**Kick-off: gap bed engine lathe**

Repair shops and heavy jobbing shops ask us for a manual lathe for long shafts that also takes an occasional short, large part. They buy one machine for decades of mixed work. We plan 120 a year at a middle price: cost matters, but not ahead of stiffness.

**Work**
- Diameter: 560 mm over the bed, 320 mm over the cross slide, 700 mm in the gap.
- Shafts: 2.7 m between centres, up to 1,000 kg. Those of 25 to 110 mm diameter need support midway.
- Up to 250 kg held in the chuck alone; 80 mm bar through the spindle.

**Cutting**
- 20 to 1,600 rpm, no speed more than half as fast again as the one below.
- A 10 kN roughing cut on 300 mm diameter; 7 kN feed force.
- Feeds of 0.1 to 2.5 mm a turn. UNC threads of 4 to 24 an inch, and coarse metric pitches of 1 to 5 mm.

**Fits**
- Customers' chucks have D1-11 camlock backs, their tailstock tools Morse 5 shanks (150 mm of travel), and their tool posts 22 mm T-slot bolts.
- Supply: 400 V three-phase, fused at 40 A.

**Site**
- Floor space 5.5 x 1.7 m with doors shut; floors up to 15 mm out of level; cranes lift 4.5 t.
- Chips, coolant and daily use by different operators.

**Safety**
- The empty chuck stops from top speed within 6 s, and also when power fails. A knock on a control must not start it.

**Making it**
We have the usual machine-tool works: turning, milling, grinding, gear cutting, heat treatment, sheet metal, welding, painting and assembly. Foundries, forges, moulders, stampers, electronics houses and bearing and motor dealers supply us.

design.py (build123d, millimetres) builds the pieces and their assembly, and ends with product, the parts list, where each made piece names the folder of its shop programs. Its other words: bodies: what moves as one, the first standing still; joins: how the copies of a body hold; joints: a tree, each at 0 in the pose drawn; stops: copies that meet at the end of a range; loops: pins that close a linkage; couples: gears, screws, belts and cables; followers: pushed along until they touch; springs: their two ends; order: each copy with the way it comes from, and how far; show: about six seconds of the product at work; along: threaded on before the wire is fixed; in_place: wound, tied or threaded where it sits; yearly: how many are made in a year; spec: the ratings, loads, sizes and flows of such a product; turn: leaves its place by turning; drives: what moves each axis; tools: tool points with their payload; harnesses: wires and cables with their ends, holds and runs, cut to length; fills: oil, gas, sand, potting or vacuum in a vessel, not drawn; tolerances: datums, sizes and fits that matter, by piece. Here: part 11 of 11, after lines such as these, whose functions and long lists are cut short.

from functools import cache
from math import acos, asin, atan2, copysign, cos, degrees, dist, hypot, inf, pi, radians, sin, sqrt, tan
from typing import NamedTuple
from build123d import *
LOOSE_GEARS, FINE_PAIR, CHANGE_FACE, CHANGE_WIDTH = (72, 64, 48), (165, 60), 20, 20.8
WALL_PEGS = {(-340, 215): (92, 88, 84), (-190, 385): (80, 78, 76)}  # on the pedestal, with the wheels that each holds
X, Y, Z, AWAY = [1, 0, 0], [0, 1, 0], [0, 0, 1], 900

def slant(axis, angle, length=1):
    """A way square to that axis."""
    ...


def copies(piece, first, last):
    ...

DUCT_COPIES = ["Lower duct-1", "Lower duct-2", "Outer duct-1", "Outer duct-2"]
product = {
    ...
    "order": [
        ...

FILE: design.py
        {"put": copies("Cap screw M10x30", 13, 16), "from": [0, 0, 1], "travel": AWAY},
        {"put": ["Coolant tap-1", "Tap plug-1"], "from": [0, 0, 1], "travel": AWAY},
        # tailstock
        {"group": "tailstock", "steps": [
            {"put": ["Tailstock body-1"]},
            {"put": ["Eye bolt-1"], "from": [0, 0, -1], "travel": AWAY},
            {"put": ["Clamp eccentric-1"], "from": [1, 0, 0], "travel": AWAY},
            {"put": ["Set screw M8x30-5"], "from": [0, -1, 0], "travel": AWAY},
            {"put": ["Clamp handle-1"], "from": slant("X", 173), "travel": AWAY},
            {"put": ["Ball knob 50-1"], "from": slant("X", 173), "travel": AWAY},
            {"put": ["Quill-1"], "from": [-1, 0, 0], "travel": AWAY},
            {"put": ["Set screw M10x16-1"], "from": [0, 0, -1], "travel": AWAY},
            {"put": ["Quill nut-1"], "from": [1, 0, 0], "travel": AWAY},
            {"put": copies("Cap screw M8x25", 60, 62), "from": [1, 0, 0], "travel": AWAY},
            {"put": ["Quill screw-1"], "from": [1, 0, 0], "travel": AWAY},
            {"put": ["Thrust bearing-4"], "from": [1, 0, 0], "travel": AWAY},
            {"put": ["Tailstock cap-1"], "from": [1, 0, 0], "travel": AWAY},
            {"put": copies("Cap screw M8x25", 63, 66), "from": [1, 0, 0], "travel": AWAY},
            {"put": ["Small thrust bearing-3"], "from": [1, 0, 0], "travel": AWAY},
            {"put": ["Dial sleeve-4"], "from": [1, 0, 0], "travel": AWAY},
            {"put": ["Set screw M6x12-10"], "from": [0, 0, 1], "travel": AWAY},
            {"put": ["O-ring 36x2-6"], "from": [1, 0, 0], "travel": AWAY},
            {"put": ["Quill dial-1"], "from": [1, 0, 0], "travel": AWAY},
            {"put": ["Key 6x6x18-3"], "from": [0, 0, -1], "travel": AWAY},
            {"put": ["Handwheel-2"], "from": [1, 0, 0], "travel": AWAY},
            {"put": ["End washer-5"], "from": [1, 0, 0], "travel": AWAY},
            {"put": ["Cap screw M8x16-20", "Grip-3"], "from": [1, 0, 0], "travel": AWAY},
            {"put": ["Quill lock screw-1"], "from": [0, 1, 0], "travel": AWAY},
            {"put": ["Short handle-5"], "path": [[40, 0, 0], [0, 900, 0]]},
            {"put": ["Live centre body-1", "Live centre point-1"], "from": [-1, 0, 0], "travel": AWAY},
            {"group": "tailstock base", "steps": [
                {"put": ["Tailstock base-1"]},
                {"put": ["Lever nut-1"], "path": [[0, 0, 8], [900, 0, 0]]},
                {"put": ["Lever nut handle-1"], "from": [1, 0, 0], "travel": AWAY},
                {"put": ["Set screw M8x30-6"], "from": [0, 0, 1], "travel": AWAY},
            ]},
            {"put": ["@tailstock base"], "from": [0, 0, -1], "travel": AWAY},
            {"put": copies("Hex bolt M16x40", 5, 6), "path": [[0, 0, -41], [900, 0, 0]]},
            {"put": ["Set screw M16x60-1"], "from": [0, -1, 0], "travel": AWAY},
            {"put": ["Set screw M16x60-2"], "from": [0, 1, 0], "travel": AWAY},
            {"put": ["Clamp stud-1"], "from": [0, 0, -1], "travel": AWAY},
            {"put": ["Nut M20-1", "Nut M20-3"], "from": [0, 0, -1], "travel": AWAY},
            {"put": ["Clamp plate-1", "Clamp plate-2"], "from": [0, 0, -1], "travel": AWAY},
            {"put": ["Nut M20-2", "Nut M20-4"], "from": [0, 0, -1], "travel": AWAY},
        ]},
        {"put": ["@tailstock"], "from": [1, 0, 0], "travel": 2000},
        # steady
        {"group": "steady", "steps": [
            {"put": ["Steady base-1"]},
            {"put": ["Steady top-1"], "from": [0, 0, 1], "travel": AWAY},
            {"put": ["Dowel 12x60-3"], "from": [1, 0, 0], "travel": AWAY},
            {"put": ["Swing bolt-1"], "from": [0, -1, 0], "travel": AWAY},
            {"put": ["Dowel 12x60-4"], "from": [1, 0, 0], "travel": AWAY},
            {"put": ["Knurled nut-1"], "from": [0, 0, 1], "travel": AWAY},
            {"put": ["Steady finger-1"], "from": [0, 0, 1], "travel": AWAY},
            {"put": ["Steady finger-2"], "from": slant("X", 210), "travel": AWAY},
            {"put": ["Steady finger-3"], "from": slant("X", 330), "travel": AWAY},
            {"put": ["Finger tip-1"], "path": [[0, 0, -15], [900, 0, 0]]},
            {"put": ["Finger tip-2"], "path": [slant("X", 30, 15), [900, 0, 0]]},
            {"put": ["Finger tip-3"], "path": [slant("X", 150, 15), [900, 0, 0]]},
            {"put": copies("Set screw M10x16", 2, 4), "from": [1, 0, 0], "travel": AWAY},
            {"put": ["Crank washer-5"], "from": [1, 0, 0], "travel": AWAY},
            {"put": ["Nut M20-7"], "from": [1, 0, 0], "travel": AWAY},
            {"put": ["Clamp stud-2"], "from": [0, 0, -1], "travel": AWAY},
            {"put": ["Nut M20-5"], "from": [0, 0, -1], "travel": AWAY},
            {"put": ["Clamp plate-3"], "from": [0, 0, -1], "travel": AWAY},
            {"put": ["Nut M20-6"], "from": [0, 0, -1], "travel": AWAY},
        ]},
        {"put": ["@steady"], "from": [1, 0, 0], "travel": AWAY},
        # pulleys, change gears and the back of the end guard
        {"put": ["Pulley spacer-1", "Pulley spacer-2"], "from": [-1, 0, 0], "travel": AWAY},
        {"put": ["Pulley-1", "Pulley-2"], "from": [-1, 0, 0], "travel": AWAY},
        {"put": ["Pulley washer-1", "Pulley washer-2"], "from": [-1, 0, 0], "travel": AWAY},
        {"put": ["Lock washer M12-3", "Lock washer M12-4"], "from": [-1, 0, 0], "travel": AWAY},
        {"put": ["Hex bolt M12x40-3", "Hex bolt M12x40-4"], "from": [-1, 0, 0], "travel": AWAY},
        {"put": ["Plate spacer-6", "Plate spacer-7"], "from": [-1, 0, 0], "travel": AWAY},
        {"put": ["Cable bar-1"], "from": [-1, 0, 0], "travel": AWAY},
        {"put": ["Cap screw M10x30-23", "Cap screw M10x30-24"], "from": [-1, 0, 0], "travel": AWAY},
        {"group": "quadrant", "steps": [
            {"put": ["Quadrant-1"]},
            {"put": ["Tee bolt M12x100-2"], "from": [1, 0, 0], "travel": AWAY},
        ]},
        {"put": ["Plate spacer-1"], "from": [-1, 0, 0], "travel": AWAY},
        {"put": ["@quadrant"], "from": [-1, 0, 0], "travel": AWAY},
        {"put": ["Hex bolt M12x40-7"], "from": [-1, 0, 0], "travel": AWAY},
        {"put": ["Change collar-1"], "from": [-1, 0, 0], "travel": AWAY},
        {"put": ["Change pinion-1", "Change wheel-1"], "from": [-1, 0, 0], "travel": AWAY},
        *[{"put": [collar], "from": [-1, 0, 0], "travel": AWAY} for collar in copies("Change collar", 2, 3)],
        {"put": ["End washer-1", "End washer-2"], "from": [-1, 0, 0], "travel": AWAY},
        {"put": ["Cap screw M8x16-13", "Cap screw M8x16-14"], "from": [-1, 0, 0], "travel": AWAY},
        {"put": ["Idler sleeve-1"], "from": [-1, 0, 0], "travel": AWAY},
        {"group": "change idler", "steps": [{"put": ["Change idler-1"]}, {"put": ["Bush 20x24x20-1"], "from": [-1, 0, 0], "travel": AWAY}]},
        {"put": ["@change idler"], "from": [-1, 0, 0], "travel": AWAY},
        *[{"put": [collar], "from": [-1, 0, 0], "travel": AWAY} for collar in copies("Change collar", 4, 5)],
        {"put": ["Pulley washer-5"], "from": [-1, 0, 0], "travel": AWAY},
        {"put": ["Nut M12-2"], "from": [-1, 0, 0], "travel": AWAY},
        {"put": ["Control switch-1", "Control switch rotor-1"], "from": [-1, 0, 0], "travel": AWAY},
        {"put": ["Cap screw M6x16-45", "Cap screw M6x16-46", *copies("Guard post", 1, 4)], "from": [-1, 0, 0], "travel": AWAY},
        {"put": copies("Wheel peg", 4, 5), "from": [-1, 0, 0], "travel": AWAY},
        *[{"put": [f"Change wheel {count}-1" for count in layer], "from": [-1, 0, 0], "travel": AWAY} for layer in zip(*WALL_PEGS.values())],
        {"put": copies("End washer", 9, 10), "from": [-1, 0, 0], "travel": AWAY},
        {"put": copies("Cap screw M8x16", 30, 31), "from": [-1, 0, 0], "travel": AWAY},
        {"group": "guard back", "steps": [{"put": ["Guard back-1"]}, {"put": ["Grommet-1"], "from": [1, 0, 0], "travel": AWAY}]},
        {"put": ["@guard back"], "from": [0, 1, 0], "travel": AWAY},
        {"put": copies("Button screw M4x8", 27, 28), "from": [0, 1, 0], "travel": AWAY},
        {"put": copies("Cap screw M8x16", 21, 22), "from": [0, 1, 0], "travel": AWAY},
        {"put": ["Gland M40-3"], "path": [[20, 0, 0], [0, 900, 0]]},
        # cabinet; the harnesses are laid while it is open
        {"group": "cabinet", "steps": [
            {"put": ["Cabinet shell-1"]},
            {"put": ["Cabinet floor-1"], "from": [0, 0, -1], "travel": AWAY},
            {"put": ["Cabinet roof-1"], "from": [0, 0, 1], "travel": AWAY},
            {"put": ["Weld nut-2"], "path": [[0, -10, 0], [-60, 0, 0], [0, 900, 0]]},
            {"put": ["Earth stud-1"], "path": [[60, 0, 30], [0, 900, 0]]},
            {"put": [*copies("Gland M20", 1, 7), "Gland M40-1", "Gland M40-2"], "from": [0, 0, -1], "travel": AWAY},
            {"put": [*copies("Gland nut M20", 1, 7), "Gland nut M40-1", "Gland nut M40-2"], "path": [[0, 0, 20], [0, 900, 0]]},
        ]},
        {"put": ["@cabinet"], "from": [0, 1, 0], "travel": AWAY},
        {"put": copies("Plate spacer", 2, 5), "from": [0, 1, 0], "travel": AWAY},
        {"group": "mounting plate", "steps": [
            {"put": ["Mounting plate-1"]},
            {"put": copies("Din rail", 1, 3), "from": [0, 1, 0], "travel": AWAY},
            {"put": copies("Button screw M4x8", 9, 14), "from": [0, 1, 0], "travel": AWAY},
            {"put": [*copies("Board pillar", 1, 4), *DUCT_COPIES[:3]], "from": [0, 1, 0], "travel": AWAY},
            {"put": ["Rectifier board-1", "Outer duct-2"], "from": [0, 1, 0], "travel": AWAY},
            {"put": copies("Button screw M4x8", 15, 26), "from": [0, 1, 0], "travel": AWAY},
            {"put": ["Terminal row-1", "Main contactor-1", "Main contactor-2", "Small contactor-1", "Small contactor-2", "Safety relay-1", "Arming relay-1", "Motor breaker-1", "Pump breaker-1", "Control breaker-1", "Control breaker-2"], "from": [0, 1, 0], "travel": AWAY},
        ]},
        {"put": ["@mounting plate"], "from": [0, 1, 0], "travel": AWAY},
        {"put": copies("Cap screw M10x30", 19, 22), "from": [0, 1, 0], "travel": AWAY},
        {"put": ["Isolator body-1", "Isolator knob-1"], "path": [[35, 0, 0], [0, 4, 0], [65, 0, 0], [0, 900, 0]]},
        {"put": ["Ring nut-8"], "from": [-1, 0, 0], "travel": AWAY},
        {"put": ["Nut M6-5"], "path": [[0, 0, 20], [0, 900, 0]]},
        {"put": ["Duct lid-4"], "path": [[0, 8, 0], [19, 0, 0], [0, 900, 0]]},
        {"put": copies("Duct lid", 1, 3), "from": [0, 1, 0], "travel": AWAY},
        {"put": ["Door seal-1"], "from": [0, 1, 0], "travel": AWAY},
        {"group": "cabinet door", "steps": [
            {"put": ["Cabinet door-1"]},
            {"put": ["Earth stud-2"], "from": [0, -1, 0], "travel": AWAY},
            {"put": ["Nut M6-6"], "from": [0, -1, 0], "travel": AWAY},
        ]},
        {"put": ["@cabinet door"], "from": [0, 1, 0], "travel": AWAY},
        {"put": ["Hinge pin half-3", "Hinge pin half-4", "Hinge socket half-3", "Hinge socket half-4"], "from": [0, 1, 0], "travel": AWAY},
        {"put": ["Door screw-2"], "from": [0, 1, 0], "travel": AWAY},
        # what closes over the wiring
        {"group": "jockey", "steps": [
            {"put": ["Jockey plate-1"]},
            {"put": ["Jockey axle-1"], "from": [-1, 0, 0], "travel": AWAY},
            {"group": "jockey roller", "steps": [
                {"put": ["Jockey roller-1"]},
                {"put": ["Bearing spacer-1"], "from": [-1, 0, 0], "travel": AWAY},
                {"put": ["Outer ring 6207-9", "Inner ring 6207-9"], "from": [-1, 0, 0], "travel": AWAY},
                {"put": ["Outer ring 6207-10", "Inner ring 6207-10"], "from": [1, 0, 0], "travel": AWAY},
            ]},
            {"put": ["@jockey roller"], "from": [-1, 0, 0], "travel": AWAY},
            {"put": ["Pulley washer-3"], "from": [-1, 0, 0], "travel": AWAY},
            {"put": ["Lock washer M12-5"], "from": [-1, 0, 0], "travel": AWAY},
            {"put": ["Hex bolt M12x40-5"], "from": [-1, 0, 0], "travel": AWAY},
        ]},
        {"put": ["@jockey"], "from": [-1, 0, 0], "travel": AWAY},
        {"put": ["Lock washer M12-1", "Lock washer M12-2"], "from": [-1, 0, 0], "travel": AWAY},
        {"put": ["Hex bolt M12x40-1", "Hex bolt M12x40-2"], "from": [-1, 0, 0], "travel": AWAY},
        {"put": ["Tee bolt M12x100-1"], "from": [-1, 0, 0], "travel": AWAY},
        {"put": ["Tensioner block-1"], "path": [[0, -45, 0], [-900, 0, 0]]},
        {"put": copies("Cap screw M10x30", 2, 3), "from": [-1, 0, 0], "travel": AWAY},
        {"put": ["Nut M12-1"], "path": [[0, -20, 0], [-900, 0, 0]]},
        {"put": copies("V belt", 1, 5), "in_place": "wound"},
        {"group": "end guard", "steps": [
            {"put": ["End guard-1"]},
            {"put": ["Guard side-1"], "from": [-1, 0, 0], "travel": AWAY},
            {"put": ["Weld nut-1"], "from": [1, 0, 0], "travel": AWAY},
            {"put": ["Door switch-1"], "from": [-1, 0, 0], "travel": AWAY},
            {"put": ["Button screw M4x8-1", "Button screw M4x8-2"], "from": [1, 0, 0], "travel": AWAY},
            {"group": "end door", "steps": [
                {"put": ["End door-1"]},
                {"put": copies("Wheel peg", 1, 3), "from": [1, 0, 0], "travel": AWAY},
                {"put": copies("Nut M12", 3, 5), "from": [-1, 0, 0], "travel": AWAY},
                *[{"put": [f"Change wheel {count}-1"], "from": [1, 0, 0], "travel": AWAY} for count in LOOSE_GEARS],
                {"group": "compound gear", "steps": [
                    {"put": ["Compound pinion-1"]},
                    {"put": ["Compound wheel-1", "Bush 20x24x20-4"], "from": [-1, 0, 0], "travel": AWAY},
                    {"put": ["Bush 20x24x20-5"], "from": [1, 0, 0], "travel": AWAY},
                ]},
                {"group": "metric gear", "steps": [
                    {"put": ["Compound pinion-2"]},
                    {"put": ["Metric wheel 127-1", "Bush 20x24x20-6"], "from": [-1, 0, 0], "travel": AWAY},
                    {"put": ["Bush 20x24x20-7"], "from": [1, 0, 0], "travel": AWAY},
                ]},
                {"put": ["@compound gear", "@metric gear"], "from": [1, 0, 0], "travel": AWAY},
                {"put": copies("End washer", 6, 8), "from": [1, 0, 0], "travel": AWAY},
                {"put": copies("Cap screw M8x16", 27, 29), "from": [1, 0, 0], "travel": AWAY},
                {"put": ["Door magnet-1"], "from": [1, 0, 0], "travel": AWAY},
                {"put": ["Button screw M4x8-3", "Button screw M4x8-4"], "from": [-1, 0, 0], "travel": AWAY},
            ]},
            {"put": ["@end door"], "from": [-1, 0, 0], "travel": AWAY},
            {"put": ["Hinge pin half-1", "Hinge pin half-2", "Hinge socket half-1", "Hinge socket half-2"], "from": [-1, 0, 0], "travel": AWAY},
            {"put": ["Door screw-1"], "from": [-1, 0, 0], "travel": AWAY},
        ]},
        {"put": ["@end guard"], "from": [-1, 0, 0], "travel": AWAY},
        {"put": copies("Cap screw M8x16", 23, 26), "from": [-1, 0, 0], "travel": AWAY},
        {"group": "button station", "steps": [
            {"put": ["Button station-1"]},
            {"put": ["Conduit-1"], "from": slant("X", 264), "travel": AWAY},
            {"put": ["Pilot lamp-1", *copies("Button body", 1, 5), *copies("Button cap", 1, 5), "Stop body-1", "Stop mushroom-1"], "from": slant("X", 174), "travel": AWAY},
            {"put": copies("Ring nut", 1, 7), "from": slant("X", 354), "travel": AWAY},
        ]},
        {"put": ["@button station"], "from": slant("X", 174), "travel": AWAY},
        {"put": ["Cap screw M6x45-5", "Cap screw M6x45-6"], "from": slant("X", 174), "travel": AWAY},
        {"put": ["Nut M6-7"], "path": [[0, 0, 20], [0, -AWAY, 0]]},
        {"put": ["Supply box lid-1"], "from": [0, -1, 0], "travel": AWAY},
        {"put": ["Button screw M4x8-5", "Button screw M4x8-6"], "path": [[-15, 0, 0], [0, -900, 0]]},
        {"put": ["Button screw M4x8-7", "Button screw M4x8-8"], "from": [1, 0, 0], "travel": AWAY},
        {"put": ["Motor lid-1"], "from": [0, 1, 0], "travel": AWAY},
        {"put": copies("Cap screw M6x16", 47, 50), "from": [0, 1, 0], "travel": AWAY},
        # oilers
        {"put": ["Oiler-1", "Oiler-2"], "path": [[0, 0, 15], [0, -900, 0]]},
        {"put": copies("Oiler", 3, 11), "from": [0, 0, 1], "travel": AWAY},
        {"put": copies("Oiler", 12, 14), "from": [0, -1, 0], "travel": AWAY},
        {"put": ["Set screw M8x12-10"], "from": [0, -1, 0], "travel": AWAY},
        # coolant tank
        {"group": "coolant tank", "steps": [
            {"put": ["Coolant tank-1"]},
            {"put": ["Tank weir-1"], "from": [-1, 0, 0], "travel": AWAY},
            {"put": ["Tank end-1", "Tank end-2"], "from": [0, 0, 1], "travel": AWAY},
            {"put": ["Coolant pump-1"], "from": [0, 0, 1], "travel": AWAY},
            {"put": copies("Cap screw M6x16", 51, 54), "from": [0, 0, 1], "travel": AWAY},
            {"put": copies("Nut M6", 8, 11), "path": [[0, 0, -30], [0, -250, 0], [0, 0, 900]]},
            {"put": ["Tank strainer-1"], "from": [0, 0, 1], "travel": AWAY},
        ]},
        {"put": ["@coolant tank"], "from": [0, 1, 0], "travel": AWAY},
        # chuck
        {"group": "chuck", "steps": [
            {"put": ["Chuck body-1"]},
            {"put": copies("Camlock stud", 1, 6), "from": [-1, 0, 0], "travel": AWAY},
            {"put": copies("Cap screw M8x16", 7, 12), "from": [-1, 0, 0], "travel": AWAY},
            {"put": ["Jaw screw-1"], "from": slant("X", 17), "travel": AWAY},
            {"put": ["Jaw screw-2"], "from": slant("X", 107), "travel": AWAY},
            {"put": ["Jaw screw-3"], "from": slant("X", 197), "travel": AWAY},
            {"put": ["Jaw screw-4"], "from": slant("X", 287), "travel": AWAY},
            {"put": copies("Thrust pin", 1, 4), "from": [-1, 0, 0], "travel": AWAY},
            {"put": ["Chuck jaw-1"], "from": slant("X", 17), "travel": AWAY},
            {"put": ["Chuck jaw-2"], "from": slant("X", 107), "travel": AWAY},
            {"put": ["Chuck jaw-3"], "from": slant("X", 197), "travel": AWAY},
            {"put": ["Chuck jaw-4"], "from": slant("X", 287), "travel": AWAY},
        ]},
        {"put": ["@chuck"], "path": [[100, 0, 0], [0, 0, 900]]},
        {"put": ["Lock cam-1"], "path": [slant("X", 32, 135), [300, 0, 0], [0, 0, 900]]},
        {"put": ["Lock cam-2"], "path": [slant("X", 92, 135), [300, 0, 0], [0, 0, 900]]},
        {"put": ["Lock cam-3"], "path": [slant("X", 152, 135), [300, 0, 0], [0, 0, 900]]},
        {"put": ["Lock cam-4"], "path": [slant("X", 212, 135), [300, 0, 0], [0, 0, 900]]},
        {"put": ["Lock cam-5"], "path": [slant("X", 272, 135), [300, 0, 0], [0, 0, 900]]},
        {"put": ["Lock cam-6"], "path": [slant("X", 332, 135), [300, 0, 0], [0, 0, 900]]},
        {"put": ["Set screw M6x12-1"], "path": [slant("X", 122, 140), [300, 0, 0], [0, 0, 900]]},
        {"put": ["Set screw M6x12-2"], "path": [slant("X", 182, 140), [300, 0, 0], [0, 0, 900]]},
        {"put": ["Set screw M6x12-3"], "path": [slant("X", 242, 140), [300, 0, 0], [0, 0, 900]]},
        {"put": ["Set screw M6x12-4"], "path": [slant("X", 302, 140), [300, 0, 0], [0, 0, 900]]},
        {"put": ["Set screw M6x12-5"], "path": [slant("X", 2, 140), [300, 0, 0], [0, 0, 900]]},
        {"put": ["Set screw M6x12-6"], "path": [slant("X", 62, 140), [300, 0, 0], [0, 0, 900]]},
    ],
    "show": [
        {"move": {"spindle": 720, "carriage": -600, "coolant tap": 90}, "seconds": 2.5, "steady": True},
        {"move": {"spindle": 1080, "cross slide": 150}, "seconds": 1.25, "steady": True},
        {"move": {"spindle": 1440, "cross slide": -120, "top slide": -80, "quill lock": 60}, "seconds": 1.25, "steady": True},
        {"move": {"carriage": 0, "cross slide": 0, "top slide": 0, "quill": -120}, "seconds": 1.5},
    ],
}
